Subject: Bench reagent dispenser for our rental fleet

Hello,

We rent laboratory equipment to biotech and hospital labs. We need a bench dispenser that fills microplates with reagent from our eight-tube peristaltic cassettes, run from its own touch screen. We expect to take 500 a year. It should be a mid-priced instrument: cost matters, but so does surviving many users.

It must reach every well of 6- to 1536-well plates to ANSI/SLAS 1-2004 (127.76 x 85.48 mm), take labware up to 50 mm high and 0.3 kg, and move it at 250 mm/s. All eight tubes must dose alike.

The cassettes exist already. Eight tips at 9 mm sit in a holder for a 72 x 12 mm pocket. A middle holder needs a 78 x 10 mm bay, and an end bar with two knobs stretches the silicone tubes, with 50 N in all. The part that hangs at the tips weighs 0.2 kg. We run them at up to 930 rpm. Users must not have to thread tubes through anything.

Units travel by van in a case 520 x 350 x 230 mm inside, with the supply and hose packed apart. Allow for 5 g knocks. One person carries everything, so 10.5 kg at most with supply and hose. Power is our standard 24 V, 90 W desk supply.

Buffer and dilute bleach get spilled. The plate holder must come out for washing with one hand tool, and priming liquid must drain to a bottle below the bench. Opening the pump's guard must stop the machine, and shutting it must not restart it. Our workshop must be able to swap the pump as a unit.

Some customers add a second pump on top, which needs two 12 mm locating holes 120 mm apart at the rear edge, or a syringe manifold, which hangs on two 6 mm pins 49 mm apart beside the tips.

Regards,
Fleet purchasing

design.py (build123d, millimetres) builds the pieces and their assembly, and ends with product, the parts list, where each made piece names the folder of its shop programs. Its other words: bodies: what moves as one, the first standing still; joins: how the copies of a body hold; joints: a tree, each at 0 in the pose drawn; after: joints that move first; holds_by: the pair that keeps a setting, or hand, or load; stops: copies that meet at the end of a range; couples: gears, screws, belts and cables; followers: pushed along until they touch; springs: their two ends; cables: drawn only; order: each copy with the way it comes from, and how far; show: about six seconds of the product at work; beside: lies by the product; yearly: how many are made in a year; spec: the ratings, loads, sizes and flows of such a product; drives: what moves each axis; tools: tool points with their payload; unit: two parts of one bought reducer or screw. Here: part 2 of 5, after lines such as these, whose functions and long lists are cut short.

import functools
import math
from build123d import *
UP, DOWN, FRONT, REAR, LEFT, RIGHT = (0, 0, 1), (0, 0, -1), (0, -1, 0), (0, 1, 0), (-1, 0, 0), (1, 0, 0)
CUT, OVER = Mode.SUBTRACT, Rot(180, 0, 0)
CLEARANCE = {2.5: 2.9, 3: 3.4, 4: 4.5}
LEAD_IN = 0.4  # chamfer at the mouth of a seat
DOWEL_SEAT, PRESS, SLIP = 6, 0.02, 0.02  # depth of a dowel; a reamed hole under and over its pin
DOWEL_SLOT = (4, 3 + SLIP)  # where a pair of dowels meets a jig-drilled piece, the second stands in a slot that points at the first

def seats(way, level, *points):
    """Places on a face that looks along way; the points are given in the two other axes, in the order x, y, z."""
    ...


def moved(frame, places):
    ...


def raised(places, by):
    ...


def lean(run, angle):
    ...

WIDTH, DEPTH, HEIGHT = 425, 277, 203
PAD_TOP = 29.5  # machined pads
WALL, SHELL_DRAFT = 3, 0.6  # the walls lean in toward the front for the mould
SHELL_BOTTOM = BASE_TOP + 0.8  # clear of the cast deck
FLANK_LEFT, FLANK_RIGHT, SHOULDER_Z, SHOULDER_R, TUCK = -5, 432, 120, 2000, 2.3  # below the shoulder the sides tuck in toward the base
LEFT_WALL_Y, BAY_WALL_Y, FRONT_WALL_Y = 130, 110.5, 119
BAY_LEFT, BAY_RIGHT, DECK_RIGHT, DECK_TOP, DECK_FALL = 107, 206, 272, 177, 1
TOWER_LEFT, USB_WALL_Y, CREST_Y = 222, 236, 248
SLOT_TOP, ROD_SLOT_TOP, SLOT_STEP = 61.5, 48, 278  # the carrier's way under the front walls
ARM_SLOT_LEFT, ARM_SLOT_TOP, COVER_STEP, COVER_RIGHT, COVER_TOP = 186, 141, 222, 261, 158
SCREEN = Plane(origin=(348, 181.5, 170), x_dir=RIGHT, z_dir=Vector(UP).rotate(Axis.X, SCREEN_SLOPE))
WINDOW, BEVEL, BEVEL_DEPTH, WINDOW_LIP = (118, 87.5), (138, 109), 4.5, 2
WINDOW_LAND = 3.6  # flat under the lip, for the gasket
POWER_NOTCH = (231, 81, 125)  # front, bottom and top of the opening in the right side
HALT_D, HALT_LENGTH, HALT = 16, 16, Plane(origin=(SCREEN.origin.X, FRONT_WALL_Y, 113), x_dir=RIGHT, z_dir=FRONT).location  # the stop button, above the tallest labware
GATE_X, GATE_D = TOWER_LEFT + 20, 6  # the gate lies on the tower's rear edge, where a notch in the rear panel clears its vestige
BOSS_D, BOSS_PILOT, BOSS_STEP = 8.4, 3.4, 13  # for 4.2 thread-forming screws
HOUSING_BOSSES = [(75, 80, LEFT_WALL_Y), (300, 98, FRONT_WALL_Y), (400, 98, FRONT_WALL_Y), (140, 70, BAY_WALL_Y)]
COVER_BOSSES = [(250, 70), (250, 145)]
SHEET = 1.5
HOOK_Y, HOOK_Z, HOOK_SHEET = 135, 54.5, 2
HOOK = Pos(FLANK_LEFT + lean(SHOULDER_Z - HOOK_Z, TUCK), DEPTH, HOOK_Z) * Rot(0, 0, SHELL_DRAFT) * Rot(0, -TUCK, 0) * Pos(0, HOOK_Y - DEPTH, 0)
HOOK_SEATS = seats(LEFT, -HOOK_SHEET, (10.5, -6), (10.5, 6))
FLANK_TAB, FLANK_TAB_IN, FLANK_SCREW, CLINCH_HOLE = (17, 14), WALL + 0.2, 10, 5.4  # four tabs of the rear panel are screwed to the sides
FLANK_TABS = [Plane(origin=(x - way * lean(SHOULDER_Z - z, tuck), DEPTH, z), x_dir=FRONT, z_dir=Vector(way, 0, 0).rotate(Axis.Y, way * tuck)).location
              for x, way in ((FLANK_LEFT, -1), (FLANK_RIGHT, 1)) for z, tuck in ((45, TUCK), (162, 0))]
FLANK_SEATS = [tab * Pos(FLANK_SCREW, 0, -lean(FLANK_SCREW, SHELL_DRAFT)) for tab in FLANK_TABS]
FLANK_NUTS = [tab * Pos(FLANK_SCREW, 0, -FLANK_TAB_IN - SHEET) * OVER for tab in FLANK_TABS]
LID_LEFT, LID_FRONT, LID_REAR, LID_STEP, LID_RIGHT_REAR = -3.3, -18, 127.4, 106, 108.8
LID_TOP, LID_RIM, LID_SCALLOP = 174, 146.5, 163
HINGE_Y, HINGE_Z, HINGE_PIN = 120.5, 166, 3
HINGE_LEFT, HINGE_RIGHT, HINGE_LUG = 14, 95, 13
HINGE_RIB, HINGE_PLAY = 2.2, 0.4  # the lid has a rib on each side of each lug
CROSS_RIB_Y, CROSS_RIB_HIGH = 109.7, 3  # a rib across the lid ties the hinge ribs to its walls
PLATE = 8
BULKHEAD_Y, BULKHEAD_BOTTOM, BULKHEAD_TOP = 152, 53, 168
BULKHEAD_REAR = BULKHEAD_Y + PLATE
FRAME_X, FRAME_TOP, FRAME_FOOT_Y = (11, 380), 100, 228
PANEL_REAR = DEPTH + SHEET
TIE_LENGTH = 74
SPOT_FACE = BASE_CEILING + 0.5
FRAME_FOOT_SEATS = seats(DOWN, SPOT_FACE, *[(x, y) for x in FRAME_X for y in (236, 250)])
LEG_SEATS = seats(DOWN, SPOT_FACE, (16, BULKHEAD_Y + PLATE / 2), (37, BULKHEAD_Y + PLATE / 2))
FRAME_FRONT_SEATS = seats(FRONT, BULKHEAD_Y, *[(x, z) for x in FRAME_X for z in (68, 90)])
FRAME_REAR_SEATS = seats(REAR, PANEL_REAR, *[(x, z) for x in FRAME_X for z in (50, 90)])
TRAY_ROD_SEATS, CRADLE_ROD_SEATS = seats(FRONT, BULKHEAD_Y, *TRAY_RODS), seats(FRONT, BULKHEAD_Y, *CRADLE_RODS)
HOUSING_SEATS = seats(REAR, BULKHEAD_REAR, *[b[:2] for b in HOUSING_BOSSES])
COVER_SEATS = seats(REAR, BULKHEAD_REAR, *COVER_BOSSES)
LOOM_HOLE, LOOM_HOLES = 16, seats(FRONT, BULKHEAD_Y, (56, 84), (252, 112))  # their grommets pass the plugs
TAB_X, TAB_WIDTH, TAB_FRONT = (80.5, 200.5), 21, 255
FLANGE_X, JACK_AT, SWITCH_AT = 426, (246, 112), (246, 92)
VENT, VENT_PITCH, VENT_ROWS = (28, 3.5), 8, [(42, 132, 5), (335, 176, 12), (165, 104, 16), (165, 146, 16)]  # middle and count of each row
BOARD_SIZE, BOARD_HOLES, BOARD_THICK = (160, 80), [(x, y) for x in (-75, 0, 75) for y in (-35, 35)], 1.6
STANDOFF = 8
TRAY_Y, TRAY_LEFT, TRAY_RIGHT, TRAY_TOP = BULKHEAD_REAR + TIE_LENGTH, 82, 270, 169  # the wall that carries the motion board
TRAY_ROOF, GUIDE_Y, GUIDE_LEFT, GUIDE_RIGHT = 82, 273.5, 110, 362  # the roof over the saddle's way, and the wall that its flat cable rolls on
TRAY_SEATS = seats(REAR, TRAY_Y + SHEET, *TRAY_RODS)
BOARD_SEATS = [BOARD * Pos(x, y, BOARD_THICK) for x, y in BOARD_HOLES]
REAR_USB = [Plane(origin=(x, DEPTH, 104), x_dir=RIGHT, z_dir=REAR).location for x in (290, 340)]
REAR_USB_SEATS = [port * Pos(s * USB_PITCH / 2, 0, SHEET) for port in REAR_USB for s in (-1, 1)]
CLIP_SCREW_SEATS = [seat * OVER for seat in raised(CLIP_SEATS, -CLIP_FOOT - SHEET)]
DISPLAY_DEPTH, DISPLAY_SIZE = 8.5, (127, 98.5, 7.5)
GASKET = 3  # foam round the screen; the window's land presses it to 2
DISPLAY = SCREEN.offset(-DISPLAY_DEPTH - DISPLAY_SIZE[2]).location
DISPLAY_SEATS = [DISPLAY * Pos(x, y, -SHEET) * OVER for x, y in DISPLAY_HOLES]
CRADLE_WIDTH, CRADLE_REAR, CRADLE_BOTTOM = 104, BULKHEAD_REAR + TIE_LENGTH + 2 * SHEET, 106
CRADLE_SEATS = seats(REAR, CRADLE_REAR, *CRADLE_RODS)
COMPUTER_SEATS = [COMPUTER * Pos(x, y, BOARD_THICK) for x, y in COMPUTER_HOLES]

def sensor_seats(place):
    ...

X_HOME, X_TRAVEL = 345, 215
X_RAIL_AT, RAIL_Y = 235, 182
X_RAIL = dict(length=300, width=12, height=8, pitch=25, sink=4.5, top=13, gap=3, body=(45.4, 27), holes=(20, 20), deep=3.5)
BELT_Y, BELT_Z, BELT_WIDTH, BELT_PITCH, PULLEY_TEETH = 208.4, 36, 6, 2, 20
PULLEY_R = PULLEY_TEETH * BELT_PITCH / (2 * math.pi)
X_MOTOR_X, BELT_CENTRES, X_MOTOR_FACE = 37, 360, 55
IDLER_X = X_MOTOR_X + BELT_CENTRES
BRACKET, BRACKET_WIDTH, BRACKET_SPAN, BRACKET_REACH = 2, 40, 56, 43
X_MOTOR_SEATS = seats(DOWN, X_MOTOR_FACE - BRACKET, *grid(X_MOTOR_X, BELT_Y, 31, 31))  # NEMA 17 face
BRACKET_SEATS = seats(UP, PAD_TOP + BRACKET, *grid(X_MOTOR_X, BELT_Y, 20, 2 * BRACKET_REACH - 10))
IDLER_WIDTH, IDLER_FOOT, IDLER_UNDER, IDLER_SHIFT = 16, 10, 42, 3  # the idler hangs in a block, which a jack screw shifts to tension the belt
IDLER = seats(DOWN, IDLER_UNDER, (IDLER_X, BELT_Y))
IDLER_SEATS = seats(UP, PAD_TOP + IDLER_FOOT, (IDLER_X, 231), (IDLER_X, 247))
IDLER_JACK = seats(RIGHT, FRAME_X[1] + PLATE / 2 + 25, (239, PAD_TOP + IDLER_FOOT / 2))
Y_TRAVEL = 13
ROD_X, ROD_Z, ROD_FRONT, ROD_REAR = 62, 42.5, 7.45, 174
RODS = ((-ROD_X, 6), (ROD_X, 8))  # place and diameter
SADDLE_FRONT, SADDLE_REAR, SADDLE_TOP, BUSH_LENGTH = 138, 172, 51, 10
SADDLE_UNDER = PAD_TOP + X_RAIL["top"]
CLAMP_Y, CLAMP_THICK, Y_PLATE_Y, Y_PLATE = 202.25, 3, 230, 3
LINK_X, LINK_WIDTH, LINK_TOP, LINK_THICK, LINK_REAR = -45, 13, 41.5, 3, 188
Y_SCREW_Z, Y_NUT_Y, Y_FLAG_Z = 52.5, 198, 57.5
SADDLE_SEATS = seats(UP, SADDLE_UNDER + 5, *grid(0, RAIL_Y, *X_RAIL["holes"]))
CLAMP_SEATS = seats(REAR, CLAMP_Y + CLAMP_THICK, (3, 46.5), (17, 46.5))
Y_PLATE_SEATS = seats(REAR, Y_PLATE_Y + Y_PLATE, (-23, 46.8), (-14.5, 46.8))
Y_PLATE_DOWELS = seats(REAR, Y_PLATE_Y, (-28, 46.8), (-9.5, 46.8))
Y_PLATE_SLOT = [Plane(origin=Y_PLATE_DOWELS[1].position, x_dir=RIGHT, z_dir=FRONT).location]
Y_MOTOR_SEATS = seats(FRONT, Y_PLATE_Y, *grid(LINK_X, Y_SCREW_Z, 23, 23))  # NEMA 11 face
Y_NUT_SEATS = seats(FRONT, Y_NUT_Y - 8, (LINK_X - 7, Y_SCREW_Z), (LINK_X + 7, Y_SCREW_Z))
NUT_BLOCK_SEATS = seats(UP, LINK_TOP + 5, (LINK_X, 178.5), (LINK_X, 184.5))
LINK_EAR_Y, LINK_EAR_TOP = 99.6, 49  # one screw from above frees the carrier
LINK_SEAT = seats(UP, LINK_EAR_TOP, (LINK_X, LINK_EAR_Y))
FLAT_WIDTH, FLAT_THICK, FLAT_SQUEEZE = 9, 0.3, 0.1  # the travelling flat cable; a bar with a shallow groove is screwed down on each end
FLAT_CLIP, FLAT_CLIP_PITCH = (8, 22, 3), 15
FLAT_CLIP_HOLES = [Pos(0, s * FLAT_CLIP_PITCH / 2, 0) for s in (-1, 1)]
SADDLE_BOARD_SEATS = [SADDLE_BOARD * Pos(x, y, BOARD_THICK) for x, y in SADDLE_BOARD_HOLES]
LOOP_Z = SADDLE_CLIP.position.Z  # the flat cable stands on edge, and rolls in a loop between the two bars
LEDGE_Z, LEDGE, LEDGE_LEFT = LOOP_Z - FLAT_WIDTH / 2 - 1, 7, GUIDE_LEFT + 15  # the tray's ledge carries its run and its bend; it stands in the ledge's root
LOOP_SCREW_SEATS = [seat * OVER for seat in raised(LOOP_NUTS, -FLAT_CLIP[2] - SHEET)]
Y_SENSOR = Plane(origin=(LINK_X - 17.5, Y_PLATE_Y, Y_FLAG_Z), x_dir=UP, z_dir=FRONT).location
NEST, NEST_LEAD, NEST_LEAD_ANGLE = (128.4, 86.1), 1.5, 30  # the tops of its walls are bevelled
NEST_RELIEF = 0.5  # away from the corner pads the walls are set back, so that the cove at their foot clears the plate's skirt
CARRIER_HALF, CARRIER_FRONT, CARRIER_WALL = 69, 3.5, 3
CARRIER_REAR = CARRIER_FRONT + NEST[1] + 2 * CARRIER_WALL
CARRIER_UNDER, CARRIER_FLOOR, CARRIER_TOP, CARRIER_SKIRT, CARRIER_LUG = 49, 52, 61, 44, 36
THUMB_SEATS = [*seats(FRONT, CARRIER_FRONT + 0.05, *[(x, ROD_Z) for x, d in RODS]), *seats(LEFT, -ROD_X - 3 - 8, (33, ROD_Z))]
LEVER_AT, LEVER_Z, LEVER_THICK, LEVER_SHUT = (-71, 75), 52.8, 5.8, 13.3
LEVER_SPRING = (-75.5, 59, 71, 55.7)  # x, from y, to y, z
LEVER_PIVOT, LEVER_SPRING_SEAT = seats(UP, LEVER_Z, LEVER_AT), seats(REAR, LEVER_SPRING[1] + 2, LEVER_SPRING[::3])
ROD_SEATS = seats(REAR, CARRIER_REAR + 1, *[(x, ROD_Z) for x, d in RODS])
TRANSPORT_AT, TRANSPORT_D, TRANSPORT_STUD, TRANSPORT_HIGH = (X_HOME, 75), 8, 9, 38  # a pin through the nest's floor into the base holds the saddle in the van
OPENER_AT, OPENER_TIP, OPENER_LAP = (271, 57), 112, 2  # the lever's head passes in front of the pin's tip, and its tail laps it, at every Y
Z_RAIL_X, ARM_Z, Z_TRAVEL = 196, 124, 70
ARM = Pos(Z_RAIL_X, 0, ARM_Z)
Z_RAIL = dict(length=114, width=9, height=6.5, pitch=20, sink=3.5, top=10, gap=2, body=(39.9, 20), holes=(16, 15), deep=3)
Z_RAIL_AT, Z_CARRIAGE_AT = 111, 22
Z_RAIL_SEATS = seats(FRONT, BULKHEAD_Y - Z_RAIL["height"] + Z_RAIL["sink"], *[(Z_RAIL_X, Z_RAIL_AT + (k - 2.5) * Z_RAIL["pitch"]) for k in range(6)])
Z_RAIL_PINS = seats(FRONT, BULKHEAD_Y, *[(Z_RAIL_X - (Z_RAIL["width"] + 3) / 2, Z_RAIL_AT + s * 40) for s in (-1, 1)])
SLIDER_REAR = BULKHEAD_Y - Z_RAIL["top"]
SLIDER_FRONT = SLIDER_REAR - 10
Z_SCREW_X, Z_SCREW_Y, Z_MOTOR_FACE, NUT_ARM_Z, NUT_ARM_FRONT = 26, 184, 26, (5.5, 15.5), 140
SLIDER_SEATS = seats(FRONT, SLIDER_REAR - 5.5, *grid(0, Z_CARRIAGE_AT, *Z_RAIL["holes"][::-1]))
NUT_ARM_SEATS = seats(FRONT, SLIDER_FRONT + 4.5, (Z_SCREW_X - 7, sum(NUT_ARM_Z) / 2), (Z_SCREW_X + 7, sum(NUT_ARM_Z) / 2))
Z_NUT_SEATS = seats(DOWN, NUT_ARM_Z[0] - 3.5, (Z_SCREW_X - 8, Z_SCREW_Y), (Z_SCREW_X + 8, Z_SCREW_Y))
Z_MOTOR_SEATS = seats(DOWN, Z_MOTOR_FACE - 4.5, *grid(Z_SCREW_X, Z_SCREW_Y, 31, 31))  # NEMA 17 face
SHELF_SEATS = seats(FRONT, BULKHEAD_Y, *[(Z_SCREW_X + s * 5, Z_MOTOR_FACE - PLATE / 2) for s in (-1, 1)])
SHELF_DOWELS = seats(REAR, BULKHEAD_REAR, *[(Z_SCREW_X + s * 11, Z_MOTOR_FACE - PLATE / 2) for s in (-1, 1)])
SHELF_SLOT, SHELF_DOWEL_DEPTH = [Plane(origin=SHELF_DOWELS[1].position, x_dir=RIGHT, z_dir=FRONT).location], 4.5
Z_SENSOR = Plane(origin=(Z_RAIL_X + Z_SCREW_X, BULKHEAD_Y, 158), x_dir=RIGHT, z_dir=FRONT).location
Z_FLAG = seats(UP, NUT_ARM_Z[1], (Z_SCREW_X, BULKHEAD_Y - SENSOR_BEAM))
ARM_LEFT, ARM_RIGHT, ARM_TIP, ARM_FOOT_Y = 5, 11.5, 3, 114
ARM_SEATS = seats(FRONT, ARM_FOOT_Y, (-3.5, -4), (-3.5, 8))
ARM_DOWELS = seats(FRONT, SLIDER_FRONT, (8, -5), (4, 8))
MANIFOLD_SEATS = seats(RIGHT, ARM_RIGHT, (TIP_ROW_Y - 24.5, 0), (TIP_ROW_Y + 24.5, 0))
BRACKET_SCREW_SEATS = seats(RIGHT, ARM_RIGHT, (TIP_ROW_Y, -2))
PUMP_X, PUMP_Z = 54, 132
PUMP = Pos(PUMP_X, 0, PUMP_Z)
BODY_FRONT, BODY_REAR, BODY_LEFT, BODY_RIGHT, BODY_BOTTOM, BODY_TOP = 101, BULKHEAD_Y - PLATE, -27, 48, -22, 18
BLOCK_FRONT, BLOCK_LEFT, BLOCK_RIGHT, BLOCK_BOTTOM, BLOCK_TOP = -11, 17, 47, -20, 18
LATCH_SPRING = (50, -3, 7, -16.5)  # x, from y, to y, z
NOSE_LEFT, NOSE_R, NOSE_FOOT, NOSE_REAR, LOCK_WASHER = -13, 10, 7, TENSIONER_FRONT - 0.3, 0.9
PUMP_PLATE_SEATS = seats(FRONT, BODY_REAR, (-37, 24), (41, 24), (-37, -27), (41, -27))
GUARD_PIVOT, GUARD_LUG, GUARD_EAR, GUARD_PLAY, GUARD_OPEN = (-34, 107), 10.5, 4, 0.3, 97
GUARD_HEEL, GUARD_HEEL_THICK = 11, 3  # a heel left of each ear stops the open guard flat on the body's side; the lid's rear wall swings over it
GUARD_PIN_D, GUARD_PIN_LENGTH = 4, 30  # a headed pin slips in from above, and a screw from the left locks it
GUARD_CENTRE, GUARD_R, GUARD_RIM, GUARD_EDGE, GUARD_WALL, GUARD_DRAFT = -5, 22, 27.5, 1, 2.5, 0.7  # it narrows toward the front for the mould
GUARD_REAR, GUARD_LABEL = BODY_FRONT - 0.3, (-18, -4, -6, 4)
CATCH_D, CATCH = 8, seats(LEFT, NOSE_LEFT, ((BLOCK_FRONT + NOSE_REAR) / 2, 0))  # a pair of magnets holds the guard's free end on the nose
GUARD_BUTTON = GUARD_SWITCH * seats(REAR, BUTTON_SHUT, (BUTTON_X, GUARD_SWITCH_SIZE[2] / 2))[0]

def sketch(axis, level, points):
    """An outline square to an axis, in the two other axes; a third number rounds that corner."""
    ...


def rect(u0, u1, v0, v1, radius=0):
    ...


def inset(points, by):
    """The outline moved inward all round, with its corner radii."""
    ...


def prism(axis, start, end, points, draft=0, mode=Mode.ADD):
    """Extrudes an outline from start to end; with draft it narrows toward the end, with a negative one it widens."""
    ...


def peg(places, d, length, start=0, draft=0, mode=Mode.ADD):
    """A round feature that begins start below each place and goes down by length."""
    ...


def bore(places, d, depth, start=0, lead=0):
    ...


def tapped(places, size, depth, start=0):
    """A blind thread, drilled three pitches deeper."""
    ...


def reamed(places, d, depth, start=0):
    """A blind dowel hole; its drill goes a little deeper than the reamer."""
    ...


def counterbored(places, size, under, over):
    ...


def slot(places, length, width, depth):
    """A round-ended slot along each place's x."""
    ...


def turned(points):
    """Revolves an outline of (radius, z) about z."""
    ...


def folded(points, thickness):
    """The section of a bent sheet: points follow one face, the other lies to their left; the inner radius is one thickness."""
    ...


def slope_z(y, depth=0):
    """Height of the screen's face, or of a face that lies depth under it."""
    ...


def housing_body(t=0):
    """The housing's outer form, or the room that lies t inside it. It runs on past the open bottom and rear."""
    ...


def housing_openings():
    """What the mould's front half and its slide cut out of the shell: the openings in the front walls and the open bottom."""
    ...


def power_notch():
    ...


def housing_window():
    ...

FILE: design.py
def screw_boss(x, z, wall):
    """A cored boss from a front wall back to the bulkhead."""
    peg(seats(FRONT, wall - 1, (x, z)), BOSS_D + 0.6, BULKHEAD_Y - wall + 1, draft=0.6)
    mouth, step = seats(REAR, BULKHEAD_Y, (x, z)), BOSS_STEP if wall < FRONT_WALL_Y else 0
    peg(mouth, BOSS_PILOT + 0.1, BULKHEAD_Y - wall - step, step, draft=0.5, mode=CUT)
    if step:  # the longest boss has a stepped core, and a longer screw
        peg(mouth, 4.8, step, draft=0.5, mode=CUT)


@functools.cache
def housing_moulding():
    with BuildPart() as housing:
        add(housing_body())
        add([housing_body(WALL), housing_openings(), housing_window(), power_notch()], mode=CUT)
        split(bisect_by=Plane.XZ.offset(-DEPTH), keep=Keep.TOP)
        for x, z, wall in HOUSING_BOSSES:
            screw_boss(x, z, wall + WALL)
    return housing.part


def make_housing():
    with BuildPart() as housing:
        add(housing_moulding())
        bore(moved(HOOK, HOOK_SEATS), CLEARANCE[3], HOOK_SHEET + WALL + 1.5)
        bore(FLANK_SEATS, CLEARANCE[4], WALL + 2, -1)
        bore([HALT], HALT_D + 0.2, WALL + 2, -1)
    return housing.part


COVER_WALL, COVER_LEFT, RECESS_RIGHT, RECESS_TOP, RECESS_DEPTH = 2.5, 208.5, 230, 134, 5


def cover_recess():
    with BuildPart() as recess:
        prism("y", FRONT_WALL_Y - 1, FRONT_WALL_Y + RECESS_DEPTH, rect(COVER_LEFT - 5, RECESS_RIGHT, SLOT_TOP - 5, RECESS_TOP, 1), 1)
    return recess.part


def make_slot_cover():
    with BuildPart() as cover:
        gap, back = 0.6, FRONT_WALL_Y + COVER_WALL
        prism("y", back, FRONT_WALL_Y, [(COVER_LEFT, SLOT_TOP), (COVER_RIGHT - gap, SLOT_TOP, 2), (COVER_RIGHT - gap, COVER_TOP - gap, 2.5), (COVER_STEP + gap, COVER_TOP - gap, 2.5),
                                        (COVER_STEP + gap, ARM_SLOT_TOP + 1.5 - gap, 6.5), (COVER_LEFT, ARM_SLOT_TOP + 1.5 - gap, 1)], 1)
        prism("y", back, back + RECESS_DEPTH, rect(COVER_LEFT, RECESS_RIGHT + COVER_WALL, SLOT_TOP, RECESS_TOP + COVER_WALL, 1), 1)
        add(cover_recess(), mode=CUT)
        for x, z in COVER_BOSSES:
            screw_boss(x, z, back)
    return cover.part


@functools.cache
def lid_body(t=0):
    """The lid's outer form, or the room that lies t inside it."""
    with BuildPart() as body:
        left, right = LID_LEFT + t, BAY_RIGHT - t
        prism("z", LID_RIM - 2, LID_TOP - t, [(left, LID_FRONT + t, 6 - t), (right, LID_FRONT + t, 6 - t), (right, LID_RIGHT_REAR - t, 5 - t), (LID_STEP - t, LID_RIGHT_REAR - t, 2 + t),
                                              (LID_STEP - t, LID_REAR - t, 5 - t), (left, LID_REAR - t, 5 - t)], 1)
        fillet(body.edges().group_by(Axis.Z)[-1], 4 - t)
    return body.part


@functools.cache
def lid_rim():
    """All that lies under the lid's rim: it is scalloped in front, and stepped up at the rear to clear the housing and the hinge bar."""
    with BuildPart() as under:
        prism("z", LID_RIM - 30, LID_RIM, rect(-40, BAY_RIGHT + 40, LID_FRONT - 40, LID_REAR + 40))
        middle = (LID_LEFT + BAY_RIGHT) / 2
        scallop = [(86, LID_RIM, 24), (64, LID_SCALLOP, 24)]
        with BuildSketch(Plane.XZ.offset(40 - LID_FRONT)):
            add(sketch("z", 0, [(middle - 98, LID_RIM - 5), (middle + 98, LID_RIM - 5), (middle + 98, LID_RIM), *[(middle + x, z, r) for x, z, r in scallop],
                                *[(middle - x, z, r) for x, z, r in scallop[::-1]], (middle - 98, LID_RIM)]))
        extrude(amount=-48)
        prism("z", LID_RIM - 1, HINGE_Z, rect(LID_STEP + 2.5, BAY_RIGHT - 9, LID_RIGHT_REAR - 8, LID_REAR + 40), 3)
        prism("z", LID_RIM - 1, HINGE_Z - 5, rect(LID_STEP - 12, LID_STEP + 8, LID_RIGHT_REAR - 8, LID_REAR + 40), 3)
        prism("z", LID_RIM - 1, LID_TOP - WALL, rect(HINGE_LEFT - 1.7, HINGE_RIGHT + 1.7, HINGE_Y - 2, LID_REAR + 40), 3)
    return under.part


HINGE_REACH = 18  # from outside the lid to the hinge bar
HINGE_PIN_DEPTH = HINGE_REACH + HINGE_LUG + HINGE_PLAY + HINGE_RIB + 0.4
HINGE_PINS = [*seats(LEFT, HINGE_LEFT - HINGE_REACH, (HINGE_Y, HINGE_Z)), *seats(RIGHT, HINGE_RIGHT + HINGE_REACH, (HINGE_Y, HINGE_Z))]


@functools.cache
def lid_moulding():
    with BuildPart() as lid:
        add(lid_body())
        add([lid_body(WALL), lid_rim()], mode=CUT)
        skin, seat = LID_TOP - WALL, PUMP_Z + BLOCK_TOP
        for lug in (HINGE_LEFT, HINGE_RIGHT - HINGE_LUG):  # hinge ribs
            for x in (lug - HINGE_PLAY - HINGE_RIB, lug + HINGE_LUG + HINGE_PLAY):
                prism("z", skin + 0.5, HINGE_Z - 4.5, rect(x, x + HINGE_RIB, CROSS_RIB_Y - 1, HINGE_Y + 4.2), 0.6)
        prism("z", skin + 0.5, skin - CROSS_RIB_HIGH, rect(LID_LEFT + WALL / 2, LID_STEP - WALL / 2, CROSS_RIB_Y - HINGE_RIB, CROSS_RIB_Y), 0.6)
        with BuildPart() as rest:  # the rib that lies on the pump's front block
            prism("z", skin + 0.5, seat, rect(97.5, 99.9, LID_FRONT + 2.5, 10), 0.6)
            prism("x", 95, 102, [(-3, seat - 1), (12, seat - 1), (12, skin + 1), (10, skin + 1)], mode=CUT)
            prism("x", 95, 102, [(LID_FRONT, seat - 1), (-10, seat - 1), (LID_FRONT + 3, LID_SCALLOP + 0.5), (LID_FRONT, LID_SCALLOP + 0.5)], mode=CUT)
    return lid.part


def make_lid():
    with BuildPart() as lid:
        add(lid_moulding())
        bore(HINGE_PINS, HINGE_PIN + 0.2, HINGE_PIN_DEPTH)
    return lid.part


# Rotor guard and carrier


def guard_section(y, inset=0, edge=GUARD_EDGE):
    """Half round with a stepped rim; it narrows toward the front. The inner one runs out through the open side."""
    draft = lean(GUARD_REAR - y, GUARD_DRAFT) + inset
    r, rim, step = GUARD_R - draft, GUARD_RIM - draft, GUARD_CENTRE - 0.5 + draft
    edge -= lean(GUARD_REAR - y, GUARD_DRAFT)
    with BuildSketch(Plane.XZ.offset(-y)) as section:
        with BuildLine():
            ThreePointArc((GUARD_CENTRE - 1, r), (GUARD_CENTRE - 1 - r, 0), (GUARD_CENTRE - 1, -r))
            Polyline((GUARD_CENTRE - 1, -r), (step, -r), (step, -rim), (edge, -rim), (edge, rim), (step, rim), (step, r), (GUARD_CENTRE - 1, r))
        make_face()
    return section.sketch


@functools.cache
def guard_room(edge=GUARD_EDGE + 1):
    with BuildPart() as room:
        loft([guard_section(y, GUARD_WALL, edge) for y in (LID_FRONT + GUARD_WALL, GUARD_REAR + 1)], ruled=True)
        fillet(room.edges().group_by(Axis.Y)[0].sort_by(Axis.X)[:-1], GUARD_WALL / 2)  # all round the front wall but its open side
    return room.part


GUARD_PIN = seats(UP, GUARD_LUG + GUARD_PLAY + GUARD_EAR + 0.2, GUARD_PIVOT)


@functools.cache
def guard_moulding():
    with BuildPart() as guard:
        loft([guard_section(y) for y in (LID_FRONT, GUARD_REAR)], ruled=True)
        fillet(guard.edges().group_by(Axis.Y)[0].filter_by(GeomType.LINE, reverse=True), 2.4)
        prism("y", LID_FRONT, LID_FRONT + 0.3, rect(*GUARD_LABEL, 1.5), mode=CUT)
        px, py = GUARD_PIVOT
        with BuildPart():  # rear flange, open between the hinge ears
            peg(seats(REAR, GUARD_REAR, (GUARD_CENTRE - 1, 0)), 2 * GUARD_RIM, 3.5, draft=1)
            prism("y", 0, BODY_REAR, rect(GUARD_CENTRE + 0.5, 40, -40, 40), mode=CUT)
            prism("y", 0, BODY_REAR, rect(-50, 0, -GUARD_LUG - GUARD_PLAY, GUARD_LUG + GUARD_PLAY), mode=CUT)
        x, _, z = GUARD_BUTTON.position
        prism("y", GUARD_REAR, GUARD_REAR - 3, rect(x - 4, x + 4, z - 3, z + 3, 1.5), 1)  # the switch's tab
        heel, ear = px - GUARD_HEEL, px - 5
        stop = Plane(origin=(px, py, 0), z_dir=Vector(RIGHT).rotate(Axis.Z, GUARD_OPEN)).offset(BODY_LEFT - px)
        for s in (-1, 1):
            inner, step, outer = [s * (GUARD_LUG + GUARD_PLAY + thick) for thick in (0, GUARD_HEEL_THICK, GUARD_EAR)]
            left_side = [(ear, outer), (ear, step), (heel, step), (heel, inner)]
            with BuildPart():  # gusset
                prism("y", GUARD_REAR, GUARD_REAR - 14, [*left_side, (px + 14, inner), (px + 14, outer)], GUARD_DRAFT)
                prism("z", -20, 20, [(heel - 1, GUARD_REAR - 1), (px + 12, GUARD_REAR - 14.5), (heel - 1, GUARD_REAR - 14.5)], mode=CUT)
            with BuildPart():  # ear and heel; the root that the stop's load pulls on is rounded
                prism("y", GUARD_REAR, py + 6.4, [*left_side, (px + 7, inner), (px + 7, outer)], GUARD_DRAFT)
                prism("z", -20, 20, [(px + 0.5, py + 7.4), (px + 4.8, py + 2.8), (px + 5, GUARD_REAR, 1.8), (px + 8, GUARD_REAR), (px + 8, py + 7.4)], mode=CUT)
                split(bisect_by=stop, keep=Keep.BOTTOM)
        add(guard_room(), mode=CUT)
        y, r = CATCH[0].position.Y, (CATCH_D + 0.05) / 2
        with BuildPart():  # a rib that meets the nose, with a pocket for the catch's magnet
            prism("y", LID_FRONT + GUARD_WALL, y + r + 0.5, rect(NOSE_LEFT - 3.4, NOSE_LEFT, -r - 1.7, r + 1.7), 0.5)
            prism("x", NOSE_LEFT - 2, NOSE_LEFT, [(y - r, -r, r), (y + 2 * r, -r - 0.1), (y + 2 * r, r + 0.1), (y - r, r, r - 0.05)], mode=CUT)
    return guard.part


def make_rotor_guard():
    with BuildPart() as guard:
        add(guard_moulding())
        bore(GUARD_PIN, GUARD_PIN_D + 0.2, GUARD_PIN_LENGTH)
    return guard.part


CARRIER_WINDOW = rect(52.5, 62, 35, 58, 1)
TRANSPORT_SLOT = rect(-TRANSPORT_D / 2 - 0.5, TRANSPORT_D / 2 + 0.5, TRANSPORT_AT[1] - Y_TRAVEL - TRANSPORT_D / 2 - 0.5, TRANSPORT_AT[1] + TRANSPORT_D / 2 + 0.5, 3)  # passes the pin at every Y


def carrier_outline(t=0):
    half, front, rear = CARRIER_HALF - t, CARRIER_FRONT + t, CARRIER_REAR - t
    r = max(2 - t, 0.6)
    return [(-half, front), (-35 - t, front, r), (-35 - t, front + 8.5, 1 + t), (39 + t, front + 8.5, 1 + t), (39 + t, front, r), (half, front), (half, rear),
            (35 + t, rear, r), (35 + t, rear - 8, 1 + t), (-37 - t, rear - 8, 1 + t), (-37 - t, rear, r), (-half, rear)]


def lever_pilot():
    with BuildPart() as pilot:
        peg(LEVER_PIVOT, 2.5, 10, draft=0.5)
    return pilot.part


def nest_outline(out):
    """The room between the carrier's walls, grown by out; it runs out through the gaps between them."""
    right, front = CARRIER_HALF - CARRIER_WALL + out, CARRIER_FRONT + CARRIER_WALL - out
    rear = front + NEST[1] + 2 * out
    return [(-80, front), (-44, front), (-44, -5), (46, -5), (46, front), (right, front, 1 + out), (right, rear, 1 + out), (43, rear), (43, 105), (-45, 105), (-45, rear), (-57.5, rear), (-57.5, 105), (-80, 105)]


@functools.cache
def carrier_moulding():
    with BuildPart() as carrier:
        right, front = CARRIER_HALF - CARRIER_WALL, CARRIER_FRONT + CARRIER_WALL
        rear, left = front + NEST[1], right - NEST[0]
        prism("z", CARRIER_UNDER, CARRIER_TOP, carrier_outline(), 0.5)
        gap = lean(CARRIER_TOP + 1 - CARRIER_FLOOR, 1)  # the walls lean out from the nest's size at the floor
        nest, pad_x, pad_y = nest_outline(gap), (-48.5, 49), (23, 76)
        with BuildPart(mode=Mode.PRIVATE) as corners:  # here the plate bears on the walls
            for outline in (rect(-90, pad_x[0], 0, pad_y[0]), rect(pad_x[1], 90, 0, pad_y[0]), rect(pad_x[1], 90, pad_y[1], 100)):
                prism("z", CARRIER_FLOOR, CARRIER_TOP + 1, outline, 1)
        with BuildPart(mode=CUT):
            prism("z", CARRIER_TOP + 1, CARRIER_FLOOR, nest, 1)
            add(corners.part, mode=Mode.INTERSECT)
        with BuildPart(mode=CUT) as relieved:
            prism("z", CARRIER_TOP + 1, CARRIER_FLOOR, [p[:2] for p in nest_outline(gap + NEST_RELIEF)], 1)
            add(corners.part, mode=CUT)
            feet = relieved.edges().group_by(Axis.Z)[0]
            fillet([e for e in feet if min(abs(e.center().X - right - NEST_RELIEF), abs(e.center().Y - rear - NEST_RELIEF), abs(e.center().Y - front + NEST_RELIEF)) < 0.01], CARRIER_WALL / 2)
        prism("z", CARRIER_TOP, CARRIER_TOP - (NEST_LEAD + 0.5) / lean(1, NEST_LEAD_ANGLE), inset(nest, -NEST_LEAD), NEST_LEAD_ANGLE, CUT)
        with BuildPart():
            prism("z", CARRIER_FLOOR, CARRIER_FLOOR + 2, rect(-CARRIER_HALF + 0.2, left - 3.5, front - 0.5, 66), 1)  # kerb
            for x0, x1 in ((left - 2, pad_x[0]), (pad_x[1], right + 0.5)):  # pads that the plate stands on
                for y0, y1 in ((front - 0.5, pad_y[0]), (pad_y[1], rear + (0.5 if x0 > 0 else -0.5))):
                    prism("z", CARRIER_FLOOR, CARRIER_FLOOR + 0.5, rect(x0, x1, y0, y1, 1.5))
            peg(seats(DOWN, CARRIER_UNDER, LEVER_AT), 10, LEVER_Z - CARRIER_UNDER, draft=1)  # the lever's ear
            x, y, _, z = LEVER_SPRING
            prism("z", CARRIER_UNDER, z + 3.5, rect(x - 3.3, -CARRIER_HALF + 1.5, y - 2.5, y + 1.5), 0.5)  # the spring's lug
            prism("z", CARRIER_UNDER, z, rect(-CARRIER_HALF - 4, -CARRIER_HALF + 1.5, 39.5, 43), 0.5)
        with BuildPart():
            prism("z", CARRIER_UNDER, CARRIER_SKIRT, carrier_outline(), 0.5)
            prism("z", CARRIER_SKIRT, CARRIER_UNDER, carrier_outline(2.5), 1, CUT)
        with BuildPart():
            for x, d in RODS:
                for y in (CARRIER_FRONT, CARRIER_REAR - 4):
                    prism("z", CARRIER_UNDER, CARRIER_LUG, rect(x - 7, x + 7, y, y + 4), 0.5)
            prism("z", CARRIER_UNDER, CARRIER_LUG + 1, rect(-CARRIER_HALF - 0.4, -ROD_X - 3.2, 27, 39), 0.5)  # lug of the side screw
            prism("z", LINK_EAR_TOP, CARRIER_SKIRT, rect(LINK_X - 2.5, LINK_X + 2.5, CARRIER_REAR - 2, LINK_EAR_Y), 0.5)  # the link's ear
            peg(LINK_SEAT, 8.4, LINK_EAR_TOP - LINK_TOP, draft=1)
            peg(seats(UP, CARRIER_UNDER, LEVER_AT), 7, 4.5, draft=1)
        with BuildPart(mode=CUT):
            peg(seats(DOWN, LINK_TOP, (LINK_X, LINK_EAR_Y)), CLEARANCE[3] + 0.1, LINK_EAR_TOP - LINK_TOP, draft=0.5)
            add(lever_pilot())
            prism("z", CARRIER_FLOOR + 1, CARRIER_UNDER - 0.5, CARRIER_WINDOW, 1)
            prism("z", CARRIER_FLOOR + 1, CARRIER_UNDER - 0.5, TRANSPORT_SLOT, 1)
    return carrier.part


def make_carrier():
    with BuildPart() as carrier:
        add(carrier_moulding())
        bore(THUMB_SEATS[:2], 3.1, 6, -1)
        bore(THUMB_SEATS[2:], 4, 9)  # for a heat-set insert
        for seat, (x, d) in zip(ROD_SEATS, RODS):
            bore([seat], d, 6)
        bore(LEVER_PIVOT, 3, 10)
        bore(LEVER_SPRING_SEAT, 4.1, 2)
    return carrier.part


# Chassis and sheet metal


BULKHEAD_CLEAR = FRAME_FRONT_SEATS + TRAY_ROD_SEATS + CRADLE_ROD_SEATS + HOUSING_SEATS + COVER_SEATS + moved(ARM, SHELF_SEATS)
BULKHEAD_M4 = moved(PUMP, PUMP_PLATE_SEATS) + seats(FRONT, BULKHEAD_Y, OPENER_AT)
BULKHEAD_M3 = Z_RAIL_SEATS + sensor_seats(Z_SENSOR)
BULKHEAD_PINS = Z_RAIL_PINS + moved(ARM, SHELF_DOWELS)
SIDE_FRAME_SEATS = [moved(Pos(-FRAME_X[0], 0, 0), places[:2]) for places in (FRAME_FOOT_SEATS, FRAME_FRONT_SEATS, FRAME_REAR_SEATS)]


def make_bulkhead():
    with BuildPart() as bulkhead:
        notch, right = 29.5, WIDTH - 8
        prism("y", BULKHEAD_Y, BULKHEAD_REAR, [(7, PAD_TOP), (45, PAD_TOP), (45, BULKHEAD_BOTTOM, 6), (right, BULKHEAD_BOTTOM, 3), (right, 122, 3), (268, 122, 6), (268, BULKHEAD_TOP, 3),
                                               (PUMP_X + notch, BULKHEAD_TOP, 2), (PUMP_X + notch, PUMP_Z - notch, 4), (PUMP_X - notch, PUMP_Z - notch, 4), (PUMP_X - notch, BULKHEAD_TOP, 2), (7, BULKHEAD_TOP, 3)])
        x = Z_RAIL_X + Z_SCREW_X
        prism("y", BULKHEAD_Y, BULKHEAD_REAR, rect(x - 14, x + 14, ARM_Z - Z_TRAVEL + NUT_ARM_Z[0] - 1.5, ARM_Z + NUT_ARM_Z[1] + 1.5, 3), mode=CUT)  # its ends stop the nut arm if the switch fails
        bore(LOOM_HOLES, LOOM_HOLE, PLATE)
        bore(BULKHEAD_PINS, 3 - PRESS, PLATE)
        bore(BULKHEAD_CLEAR, CLEARANCE[4], PLATE)
        bore(BULKHEAD_M4, 4, 2 * PLATE)
        bore(BULKHEAD_M3, 3, 2 * PLATE)
        tapped(LEG_SEATS, 4, 12, PAD_TOP - SPOT_FACE)
    return bulkhead.part


def make_side_frame():
    with BuildPart() as frame:
        prism("x", -PLATE / 2, PLATE / 2, [(BULKHEAD_REAR, 58), (FRAME_FOOT_Y, 58, 10), (FRAME_FOOT_Y, PAD_TOP), (DEPTH, PAD_TOP), (DEPTH, FRAME_TOP), (BULKHEAD_REAR, FRAME_TOP)])
        prism("x", -PLATE, PLATE, rect(188, 250, 70, 88, 6), mode=CUT)
        for places, start in zip(SIDE_FRAME_SEATS, (PAD_TOP - SPOT_FACE, PLATE, SHEET)):
            tapped(places, 4, 13.5, start)
    return frame.part


def make_tie_rod():
    with BuildPart() as rod:
        turned([(0, 0), (4.5, 0), (5, 0.5), (5, TIE_LENGTH - 0.5), (4.5, TIE_LENGTH), (0, TIE_LENGTH)])
        tapped(seats(DOWN, 0, (0, 0)) + seats(UP, TIE_LENGTH, (0, 0)), 4, 13)
    return rod.part


def make_rear_panel():
    with BuildPart() as panel:
        low, high = POWER_NOTCH[1] - 3.5, POWER_NOTCH[2] + 3.5
        root, half, ledge = FLANGE_X - 2 * SHEET, TAB_WIDTH / 2, DECK_TOP + SHEET
        left, right, tuck = FLANK_LEFT + 0.5, FLANK_RIGHT - 0.5, lean(SHOULDER_Z - SHELL_BOTTOM, TUCK)
        reliefs = [(x - half - SHEET, x + half + SHEET) for x in TAB_X]
        prism("y", DEPTH, PANEL_REAR, [(left + tuck, SHELL_BOTTOM, 2), (right - tuck, SHELL_BOTTOM, 2), (right - 1.8, low - SHEET, 1), (root - SHEET, low - SHEET), (root - SHEET, high + SHEET), (right, high + SHEET, 1),
                                       (right, HEIGHT - 0.5, 8), (TOWER_LEFT + 0.5, HEIGHT - 0.5, 3), (TOWER_LEFT + 0.5, DECK_TOP - 0.5), (reliefs[1][1], DECK_TOP - 0.5), (reliefs[1][1], DECK_TOP - SHEET),
                                       (reliefs[1][0], DECK_TOP - SHEET), (reliefs[1][0], ledge), (163, ledge), (162, DECK_TOP - 1), (155, DECK_TOP - 1), (154, ledge), (reliefs[0][1], ledge),
                                       (reliefs[0][1], DECK_TOP - SHEET), (reliefs[0][0], DECK_TOP - SHEET), (reliefs[0][0], DECK_TOP - 0.5), (left, DECK_TOP - 0.5, 4), (left, SHOULDER_Z)])
        prism("y", DEPTH, PANEL_REAR, rect(GATE_X - GATE_D / 2 - 2, GATE_X + GATE_D / 2 + 2, HEIGHT - WALL - 0.5, HEIGHT + 2, 1), mode=CUT)  # clears the housing's gate
        for x in TAB_X:  # tabs that locate a second pump
            prism("x", x - half, x + half, folded([(PANEL_REAR, DECK_TOP - 5), (PANEL_REAR, ledge + SHEET), (TAB_FRONT, ledge + SHEET)], SHEET))
        prism("z", low, high, folded([(FLANGE_X, POWER_NOTCH[0] - 3), (FLANGE_X, PANEL_REAR), (root - 5, PANEL_REAR)], SHEET))
        length, width = FLANK_TAB
        with BuildPart(mode=Mode.PRIVATE) as notch:
            prism("x", -SHEET, 0, rect(-width / 2 - SHEET, width / 2 + SHEET, -FLANK_TAB_IN - 2.5 * SHEET, 1))
        with BuildPart(mode=Mode.PRIVATE) as tab:
            prism("y", -width / 2, width / 2, folded([(length, -FLANK_TAB_IN), (-SHEET, -FLANK_TAB_IN), (-SHEET, -FLANK_TAB_IN - 3 * SHEET)], SHEET))
        add([place * notch.part for place in FLANK_TABS], mode=CUT)
        add([place * tab.part for place in FLANK_TABS])
        mouths = [(place * Pos(-SHEET / 2, side * (width / 2 + SHEET))).position for place in FLANK_TABS for side in (-1, 1)]
        fillet([panel.edges().filter_by(Axis.Y).sort_by_distance(mouth)[0] for mouth in mouths], 1)
        with BuildPart(mode=CUT):
            peg(FLANK_NUTS, CLINCH_HOLE, SHEET)
            peg(seats(UP, ledge + SHEET, *[(x, TAB_FRONT + 10) for x in TAB_X]), 12, SHEET)
            peg(seats(RIGHT, FLANGE_X, JACK_AT), 12.2, SHEET)
            prism("x", FLANGE_X - SHEET, FLANGE_X, rect(SWITCH_AT[0] - 9.6, SWITCH_AT[0] + 9.6, SWITCH_AT[1] - 6.5, SWITCH_AT[1] + 6.5))
            peg(FRAME_REAR_SEATS, CLEARANCE[4], SHEET)
            peg(REAR_USB_SEATS, CLEARANCE[3], SHEET)
            peg(CLIP_SCREW_SEATS[:1], CLEARANCE[3], SHEET)
            with BuildSketch(Plane.XZ.offset(-DEPTH)):  # sockets and vents
                with Locations(*[(port.position.X, port.position.Z) for port in REAR_USB]):
                    RectangleRounded(16, 11, 1.5)
                for x, z, count in VENT_ROWS:
                    with Locations((x, z)), GridLocations(VENT_PITCH, 1, count, 1):
                        SlotOverall(*VENT, rotation=90)
            extrude(amount=-SHEET)
    return panel.part

def make_board_tray():
    with BuildPart() as tray:
        guide, bend = [(GUIDE_Y, TRAY_ROOF), (GUIDE_Y, LOOP_Z)], LEDGE_Z + 2 * SHEET
        prism("x", GUIDE_LEFT, TRAY_RIGHT, folded([(TRAY_Y, TRAY_ROOF + 10), (TRAY_Y, TRAY_ROOF), *guide], SHEET))
        prism("x", TRAY_RIGHT, GUIDE_RIGHT, folded([(TRAY_Y + 3 * SHEET, TRAY_ROOF), *guide], SHEET))
        prism("x", LEDGE_LEFT, GUIDE_RIGHT, folded([(GUIDE_Y, LOOP_Z), (GUIDE_Y, LEDGE_Z), (GUIDE_Y - LEDGE, LEDGE_Z)], SHEET))
        foot, relief = LOOP_Z - FLAT_CLIP[1] / 2 - 1, LEDGE_LEFT - SHEET
        prism("y", GUIDE_Y, GUIDE_Y + SHEET, [(GUIDE_LEFT, LOOP_Z), (GUIDE_LEFT, foot, 2), (relief, foot, 2), (relief, bend), (LEDGE_LEFT, bend), (LEDGE_LEFT, LOOP_Z)])  # seat of the cable's bar
        bore(LOOP_SCREW_SEATS, CLEARANCE[3], SHEET)
        low = TRAY_ROOF + 3 * SHEET
        prism("y", TRAY_Y, TRAY_Y + SHEET, [(TRAY_LEFT, low, 3), (TRAY_RIGHT, low), (TRAY_RIGHT, TRAY_TOP, 3), (TRAY_LEFT, TRAY_TOP, 3)])
        bore(TRAY_SEATS, CLEARANCE[4], SHEET)
        bore(BOARD_SEATS, 4.2, STANDOFF + BOARD_THICK)
        bore(CLIP_SCREW_SEATS[1:], CLEARANCE[3], SHEET)
        bore(HOUSING_SEATS[3:] + COVER_SEATS, 10, DEPTH - BULKHEAD_REAR, BULKHEAD_REAR - DEPTH)  # ways for the driver
    return tray.part


def make_display_cradle():  # two tie rods between its legs close it to a stiff frame
    with BuildPart() as cradle:
        under, middle = DISPLAY_DEPTH + DISPLAY_SIZE[2], SCREEN.origin.X
        section = folded([(CRADLE_REAR, CRADLE_BOTTOM), (CRADLE_REAR, slope_z(CRADLE_REAR, under)), (BULKHEAD_REAR, slope_z(BULKHEAD_REAR, under)), (BULKHEAD_REAR, CRADLE_BOTTOM)], SHEET)
        prism("x", middle - CRADLE_WIDTH / 2, middle + CRADLE_WIDTH / 2, section)
        bore(CRADLE_SEATS, CLEARANCE[4], CRADLE_REAR - BULKHEAD_REAR)
        bore(DISPLAY_SEATS, CLEARANCE[3], SHEET)
        bore(COMPUTER_SEATS, 4.2, STANDOFF + BOARD_THICK)
        with BuildSketch(Plane(DISPLAY)):  # ways for the screen's flat cable
            RectangleRounded(40, 12, 3)
        extrude(amount=-SHEET, mode=CUT)
        prism("y", CRADLE_REAR - SHEET, CRADLE_REAR, rect(middle - 20, middle + 20, 115, 123, 3), mode=CUT)
    return cradle.part


GASKET_OUTLINE, GASKET_WINDOW = [inset(rect(-WINDOW[0] / 2, WINDOW[0] / 2, -WINDOW[1] / 2, WINDOW[1] / 2, 1.5), -out) for out in (WINDOW_LAND, 0.4)]


def make_screen_gasket():
    with BuildPart() as gasket:
        prism("z", 0, GASKET, GASKET_OUTLINE)
        prism("z", 0, GASKET, GASKET_WINDOW, mode=CUT)
    return gasket.part


def make_tube_hook():
    with BuildPart() as hook:
        prism("z", 3, 11, folded([(-8, 0), (0, 0), (0, 8)], HOOK_SHEET))
        prism("x", -HOOK_SHEET, 0, rect(2 * HOOK_SHEET + 1, 15.5, -11, 11, 1))
        prism("y", 0, HOOK_SHEET, [(-7, 11), (-19, 11, 4), (-19, -11, 4), (-10, -11, 1), (-10, -7.5, 1), (-15, -7.5, 2), (-15, 3, 4), (-7, 3)])
        bore(HOOK_SEATS, CLEARANCE[3], HOOK_SHEET)
    return hook.part


def make_x_motor_bracket():
    with BuildPart() as bracket:
        leg, top = BRACKET_SPAN / 2 - BRACKET, X_MOTOR_FACE - BRACKET - PAD_TOP
        prism("x", -BRACKET_WIDTH / 2, BRACKET_WIDTH / 2, folded([(-BRACKET_REACH, 0), (-leg, 0), (-leg, top), (leg, top), (leg, 0), (BRACKET_REACH, 0)], BRACKET))
        own = Pos(-X_MOTOR_X, -BELT_Y, -PAD_TOP)
        bore(moved(own, X_MOTOR_SEATS), CLEARANCE[3], BRACKET)
        bore(seats(DOWN, top, (0, 0)), 22.4, BRACKET)
        bore(moved(own, BRACKET_SEATS), CLEARANCE[4], BRACKET)
    return bracket.part


IDLER_SLOT = (CLEARANCE[4] + 2 * IDLER_SHIFT, CLEARANCE[4], IDLER_FOOT)


def make_idler_block():
    with BuildPart() as block:
        tip, post, back, top, foot = BELT_Y - 6, BELT_Y + 10, 224, IDLER_UNDER + 7, PAD_TOP + IDLER_FOOT
        prism("x", IDLER_X - IDLER_WIDTH / 2, IDLER_X + IDLER_WIDTH / 2, [(post, PAD_TOP), (253, PAD_TOP), (253, foot, 1), (back, foot, 3.2), (back, top, 2), (tip, top, 1), (tip, IDLER_UNDER), (post, IDLER_UNDER, 3.2)])
        slot(IDLER_SEATS, *IDLER_SLOT)
        bore(IDLER + IDLER_JACK, 4, 25)
    return block.part


# Saddle and Y drive

BELT_BACK, BELT_LAND, CLAMP_X = 0.38, 0.25, (-5.4, 25.4)
Y_PLATE_LEFT, Y_PLATE_RIGHT = LINK_X - 21.5, 9
CLAMP_GROOVES, GROOVE_WIDTH, GROOVE_DEPTH, GROOVE_LENGTH = 15, 1.2, 0.8, 8.5  # for the belt's teeth
BUSH_SEATS = {d: seats(FRONT, SADDLE_FRONT, (x, ROD_Z)) + seats(REAR, SADDLE_REAR, (x, ROD_Z)) for x, d in RODS}


def make_saddle():
    with BuildPart() as saddle:
        half, tail, edge = ROD_X + 8, (-31, -12, -6.5), RAIL_Y + X_RAIL["body"][1] / 2
        prism("z", SADDLE_UNDER, SADDLE_TOP, [(-half, SADDLE_FRONT), (half, SADDLE_FRONT), (half, SADDLE_REAR), (CLAMP_X[1], SADDLE_REAR, 5.5), (CLAMP_X[1], CLAMP_Y), (tail[1], CLAMP_Y, 5.5),
                                              (tail[1], Y_PLATE_Y - 16, 5.5), (tail[2], Y_PLATE_Y - 10, 2), (tail[2], Y_PLATE_Y), (tail[0], Y_PLATE_Y), (tail[0], SADDLE_REAR, 5.5), (-half, SADDLE_REAR)])
        for x, d in RODS:
            prism("z", ROD_Z - 7.5, SADDLE_UNDER, rect(x - 8, x + 8, SADDLE_FRONT, SADDLE_REAR))
        prism("z", BELT_Z - 4, SADDLE_UNDER, rect(-CLAMP_X[1], CLAMP_X[1], edge, BELT_Y - PULLEY_R - BELT_BACK))  # this lug squares the saddle on the carriage, backs the belt and meets the buffers
        prism("z", BELT_Z + 3.5, SADDLE_UNDER, rect(-CLAMP_X[1], CLAMP_X[1], edge, CLAMP_Y))
        for x, d in RODS:
            bore(BUSH_SEATS[d], d + 2, SADDLE_REAR - SADDLE_FRONT, lead=LEAD_IN)
        counterbored(SADDLE_SEATS, 3, 5, 4)
        tapped(CLAMP_SEATS, 3, 6.5, CLAMP_THICK)
        tapped(Y_PLATE_SEATS, 3, 8, Y_PLATE)
        reamed(Y_PLATE_DOWELS, 3 - PRESS, DOWEL_SEAT)
    return saddle.part


def make_belt_clamp():
    with BuildPart() as clamp:
        prism("y", CLAMP_Y, CLAMP_Y + CLAMP_THICK, [(CLAMP_X[0], BELT_Z - 4), (CLAMP_X[1], BELT_Z - 4), (CLAMP_X[1], SADDLE_TOP, 1.5), (CLAMP_X[0], SADDLE_TOP, 1.5)])
        with BuildSketch(Plane.XZ.offset(-CLAMP_Y)):
            with Locations((sum(CLAMP_X) / 2, BELT_Z - 4)), GridLocations(BELT_PITCH, 1, CLAMP_GROOVES, 1):
                SlotOverall(2 * GROOVE_LENGTH, GROOVE_WIDTH, rotation=90)
        extrude(amount=-GROOVE_DEPTH, mode=CUT)
        bore(CLAMP_SEATS, CLEARANCE[3], CLAMP_THICK)
    return clamp.part


def make_y_motor_plate():  # its lower right corner is the X axis's home flag
    with BuildPart() as plate:
        low, high, top, step = PAD_TOP + 5, Y_FLAG_Z + 14, TRAY_ROOF - 4.5, -6
        prism("y", Y_PLATE_Y, Y_PLATE_Y + Y_PLATE, [(Y_PLATE_LEFT, low, 2), (Y_PLATE_RIGHT, low, 1), (Y_PLATE_RIGHT, top, 3), (step, top, 2), (step, high, 2), (Y_PLATE_LEFT, high, 3)])
        bore(seats(FRONT, Y_PLATE_Y, (LINK_X, Y_SCREW_Z)), 22.4, Y_PLATE)
        bore(Y_MOTOR_SEATS, CLEARANCE[2.5], Y_PLATE)
        bore(Y_PLATE_SEATS, CLEARANCE[3], Y_PLATE)
        bore(Y_PLATE_DOWELS[:1], 3 + SLIP, Y_PLATE, -Y_PLATE)
        slot(Y_PLATE_SLOT, *DOWEL_SLOT, Y_PLATE)
        bore(sensor_seats(Y_SENSOR) + SADDLE_BOARD_SEATS, 3, 12)
    return plate.part


def make_flat_cable_clip():  # its groove is shallower than the cable is thick, so the bar springs onto it
    with BuildPart() as clip:
        width, length, thick = FLAT_CLIP
        prism("z", 0, thick, rect(-width / 2, width / 2, -length / 2, length / 2, 2))
        prism("z", 0, FLAT_THICK - FLAT_SQUEEZE, rect(-width, width, -FLAT_WIDTH / 2 - 0.25, FLAT_WIDTH / 2 + 0.25), mode=CUT)
        bore(raised(FLAT_CLIP_HOLES, thick), CLEARANCE[3], thick)
    return clip.part


def make_link():
    with BuildPart() as link:
        prism("z", LINK_TOP - LINK_THICK, LINK_TOP, rect(LINK_X - LINK_WIDTH / 2, LINK_X + LINK_WIDTH / 2, LINK_EAR_Y - 6, LINK_REAR, 2))
        bore(LINK_SEAT + NUT_BLOCK_SEATS, 3, 12)
    return link.part


def make_nut_block():
    with BuildPart() as block:
        front, top, vane = Y_NUT_Y - 8, Y_FLAG_Z + 1.5, Y_SENSOR.position.X
        prism("z", LINK_TOP, LINK_TOP + 5, rect(LINK_X - 11, LINK_X + 11, 175, Y_NUT_Y))
        prism("z", LINK_TOP, top, rect(LINK_X - 11, LINK_X + 11, front, Y_NUT_Y))
        prism("z", top - 3, top, [(LINK_X, front), (LINK_X, Y_NUT_Y), (vane + 3, Y_NUT_Y, 3.5), (vane + 3, Y_NUT_Y + 14), (vane - 3, Y_NUT_Y + 14), (vane - 3, front, 3)])  # home flag
        bore(seats(REAR, Y_NUT_Y, (LINK_X, Y_SCREW_Z)), 8.2, 8, lead=LEAD_IN)
        bore(Y_NUT_SEATS, CLEARANCE[2.5], 8)
        bore(NUT_BLOCK_SEATS, CLEARANCE[3], 5)
    return block.part


def guide_rod(d):
    with BuildPart() as rod:
        r, length = d / 2 - 0.02, ROD_REAR - ROD_FRONT
        turned([(0, 0), (r - 0.3, 0), (r, 0.3), (r, length - 0.6), (r - 0.6, length), (0, length)])
        tapped(seats(DOWN, 0, (0, 0)), 3, 6)
    return rod.part


def make_left_rod():
    return guide_rod(RODS[0][1])


def make_right_rod():
    return guide_rod(RODS[1][1])


def make_plate_lever():
    with BuildPart() as lever:
        tip = (OPENER_AT[0] - 3 - 1.6 - X_HOME - LEVER_AT[0], OPENER_TIP + OPENER_LAP - LEVER_AT[1])  # the tail's round end lies on the opening pin
        prism("z", 0, LEVER_THICK, [(-8, -5.5, 1), (4.6, -5.5, 4.5), (4.6, 11, 3), (9.5, 19.2, 0.8), (8, 22, 0.8), (-3.4, 22, 2), (-3.4, 11, 1.7), (-7.2, 11, 1.7), (-9.4, 27, 12),
                                    (tip[0] + 1.55, tip[1] - 0.4), (tip[0] - 1.55, tip[1] + 0.4), (-12.6, 27, 15)])
        peg(seats(UP, LEVER_THICK, tip), 3.2, LEVER_THICK)
        bore(seats(UP, LEVER_THICK, (0, 0)), 4.1, LEVER_THICK)
        x, _, y, z = LEVER_SPRING
        bore(seats(FRONT, y - LEVER_AT[1] - 1.5, (x - LEVER_AT[0], z - LEVER_Z)), 4, 1.5)
    return lever.part


def coil(outer, wire, fitted, **winding):
    with BuildPart() as spring:
        turned(rect(outer / 2 - wire, outer / 2, 0, fitted))
    return spring.part


LEVER_COIL = dict(outer=3.8, wire=0.6, fitted=LEVER_SPRING[2] - LEVER_SPRING[1], free=16.5, coils=12)
LATCH_COIL = dict(outer=3.6, wire=0.5, fitted=LATCH_SPRING[2] - LATCH_SPRING[1], free=13, coils=9)


def make_lever_spring():
    return coil(**LEVER_COIL)


def make_latch_spring():
    return coil(**LATCH_COIL)


def stud_pin(length, stud, hole):
    """A 6 mm pin on an M4 stud; a tommy bar in the cross hole tightens it."""
    with BuildPart() as pin:
        turned([(0, -stud), (1.5, -stud), (2, 0.5 - stud), (2, -1.5), (1.5, -1.5), (1.5, 0), (3, 0), (3, length - 0.5), (2.5, length), (0, length)])
        bore(seats(RIGHT, 3, (0, hole)), 2.5, 6)
    return pin.part


OPENER_STUD, MANIFOLD_STUD = 7.5, 11


def make_opening_pin():
    return stud_pin(BULKHEAD_Y - OPENER_TIP, OPENER_STUD, 12)


def make_manifold_pin():
    return stud_pin(16, MANIFOLD_STUD, 4.5)


def make_transport_pin():
    """Its shoulder stands on z = 0, the stud hangs below it, and a knurled head is turned by hand."""
    with BuildPart() as pin:
        r, stud, top = TRANSPORT_D / 2, TRANSPORT_STUD, TRANSPORT_HIGH
        turned([(0, -stud), (1.5, -stud), (2, 0.5 - stud), (2, -1.5), (1.5, -1.5), (1.5, 0), (r, 0), (r, top - 10), (7.5, top - 10), (8, top - 9.5), (8, top - 0.5), (7.5, top), (0, top)])
        with BuildSketch(Plane.XY.offset(top - 10)):  # knurl
            with PolarLocations(8.2, 24):
                Circle(0.45)
        extrude(amount=10, mode=CUT)
    return pin.part


# Z slide and arm


def make_z_slider():
    with BuildPart() as slider:
        low, high = NUT_ARM_Z[0] - 3.5, NUT_ARM_Z[1] + 3.5
        prism("y", SLIDER_FRONT, SLIDER_REAR + 3, [(-13, -10, 2), (12, -10, 2), (12, low, 4.5), (Z_SCREW_X + 12.5, low, 2), (Z_SCREW_X + 12.5, high, 2), (12, high, 4.5), (12, Z_CARRIAGE_AT + 13, 2), (-13, Z_CARRIAGE_AT + 13, 2)])
        prism("y", SLIDER_REAR, SLIDER_REAR + 3, rect(-Z_RAIL["body"][1] / 2, 2 * Z_SCREW_X, -10, Z_CARRIAGE_AT + 13), mode=CUT)  # leaves a lip that squares it on the carriage
        prism("y", NUT_ARM_FRONT, SLIDER_REAR, rect(12, 2 * Z_SCREW_X, -10, Z_CARRIAGE_AT + 13), mode=CUT)  # seat of the nut arm
        counterbored(SLIDER_SEATS, 3, 5.5, 4.5)
        counterbored(NUT_ARM_SEATS, 4, 3.5, 4.5)
        bore(ARM_SEATS, 4, SLIDER_REAR - ARM_FOOT_Y)
        reamed(ARM_DOWELS, 3 - PRESS, DOWEL_SEAT)
    return slider.part


def make_nut_arm():
    with BuildPart() as arm:
        prism("z", *NUT_ARM_Z, [(Z_SCREW_X - 12, NUT_ARM_FRONT), (Z_SCREW_X + 12, NUT_ARM_FRONT), (Z_SCREW_X + 12, Z_SCREW_Y + 12, 8), (Z_SCREW_X - 12, Z_SCREW_Y + 12, 8)])
        bore(seats(DOWN, NUT_ARM_Z[0], (Z_SCREW_X, Z_SCREW_Y)), 10.8, 10, lead=LEAD_IN)  # the nut finds the screw's line before it is tightened
        bore(Z_NUT_SEATS, 3, 14)
        bore(Z_FLAG, 3 - PRESS, 10)
        tapped(NUT_ARM_SEATS, 4, 9.5, 3.5)
    return arm.part


def make_z_motor_shelf():
    with BuildPart() as shelf:
        prism("z", Z_MOTOR_FACE - PLATE, Z_MOTOR_FACE, [(Z_SCREW_X - 21, BULKHEAD_REAR), (Z_SCREW_X + 21, BULKHEAD_REAR), (Z_SCREW_X + 21, Z_SCREW_Y + 21, 4), (Z_SCREW_X - 21, Z_SCREW_Y + 21, 4)])
        bore(seats(UP, Z_MOTOR_FACE, (Z_SCREW_X, Z_SCREW_Y)), 22.1, PLATE, lead=LEAD_IN)
        counterbored(Z_MOTOR_SEATS, 3, 4.5, 3.5)
        tapped(SHELF_SEATS, 4, 9, PLATE)
        reamed([SHELF_DOWELS[0] * OVER], 3 + SLIP, SHELF_DOWEL_DEPTH)
        slot(SHELF_SLOT, *DOWEL_SLOT, SHELF_DOWEL_DEPTH)
    return shelf.part


def make_dispense_arm():
    with BuildPart() as arm:
        prism("x", ARM_LEFT, ARM_RIGHT, [(ARM_TIP, -8, 1.5), (ARM_FOOT_Y, -8), (ARM_FOOT_Y, 14), (ARM_FOOT_Y - 14, 6, 10), (ARM_TIP + 3, 6, 1), (ARM_TIP, 3, 1), (ARM_TIP, 0.8),
                                         (ARM_TIP + 7, 0.8, 1.7), (ARM_TIP + 7, -2.8, 1.7), (ARM_TIP, -2.8)])
        prism("x", -9, ARM_RIGHT, rect(ARM_FOOT_Y, SLIDER_FRONT, -8, 14))
        bore(ARM_SEATS, CLEARANCE[4], SLIDER_FRONT - ARM_FOOT_Y)
        reamed([seat * OVER for seat in ARM_DOWELS], 3 + SLIP, 5)
        bore(MANIFOLD_SEATS, 4.1, PLATE)
        bore(BRACKET_SCREW_SEATS, CLEARANCE[3], PLATE)
    return arm.part
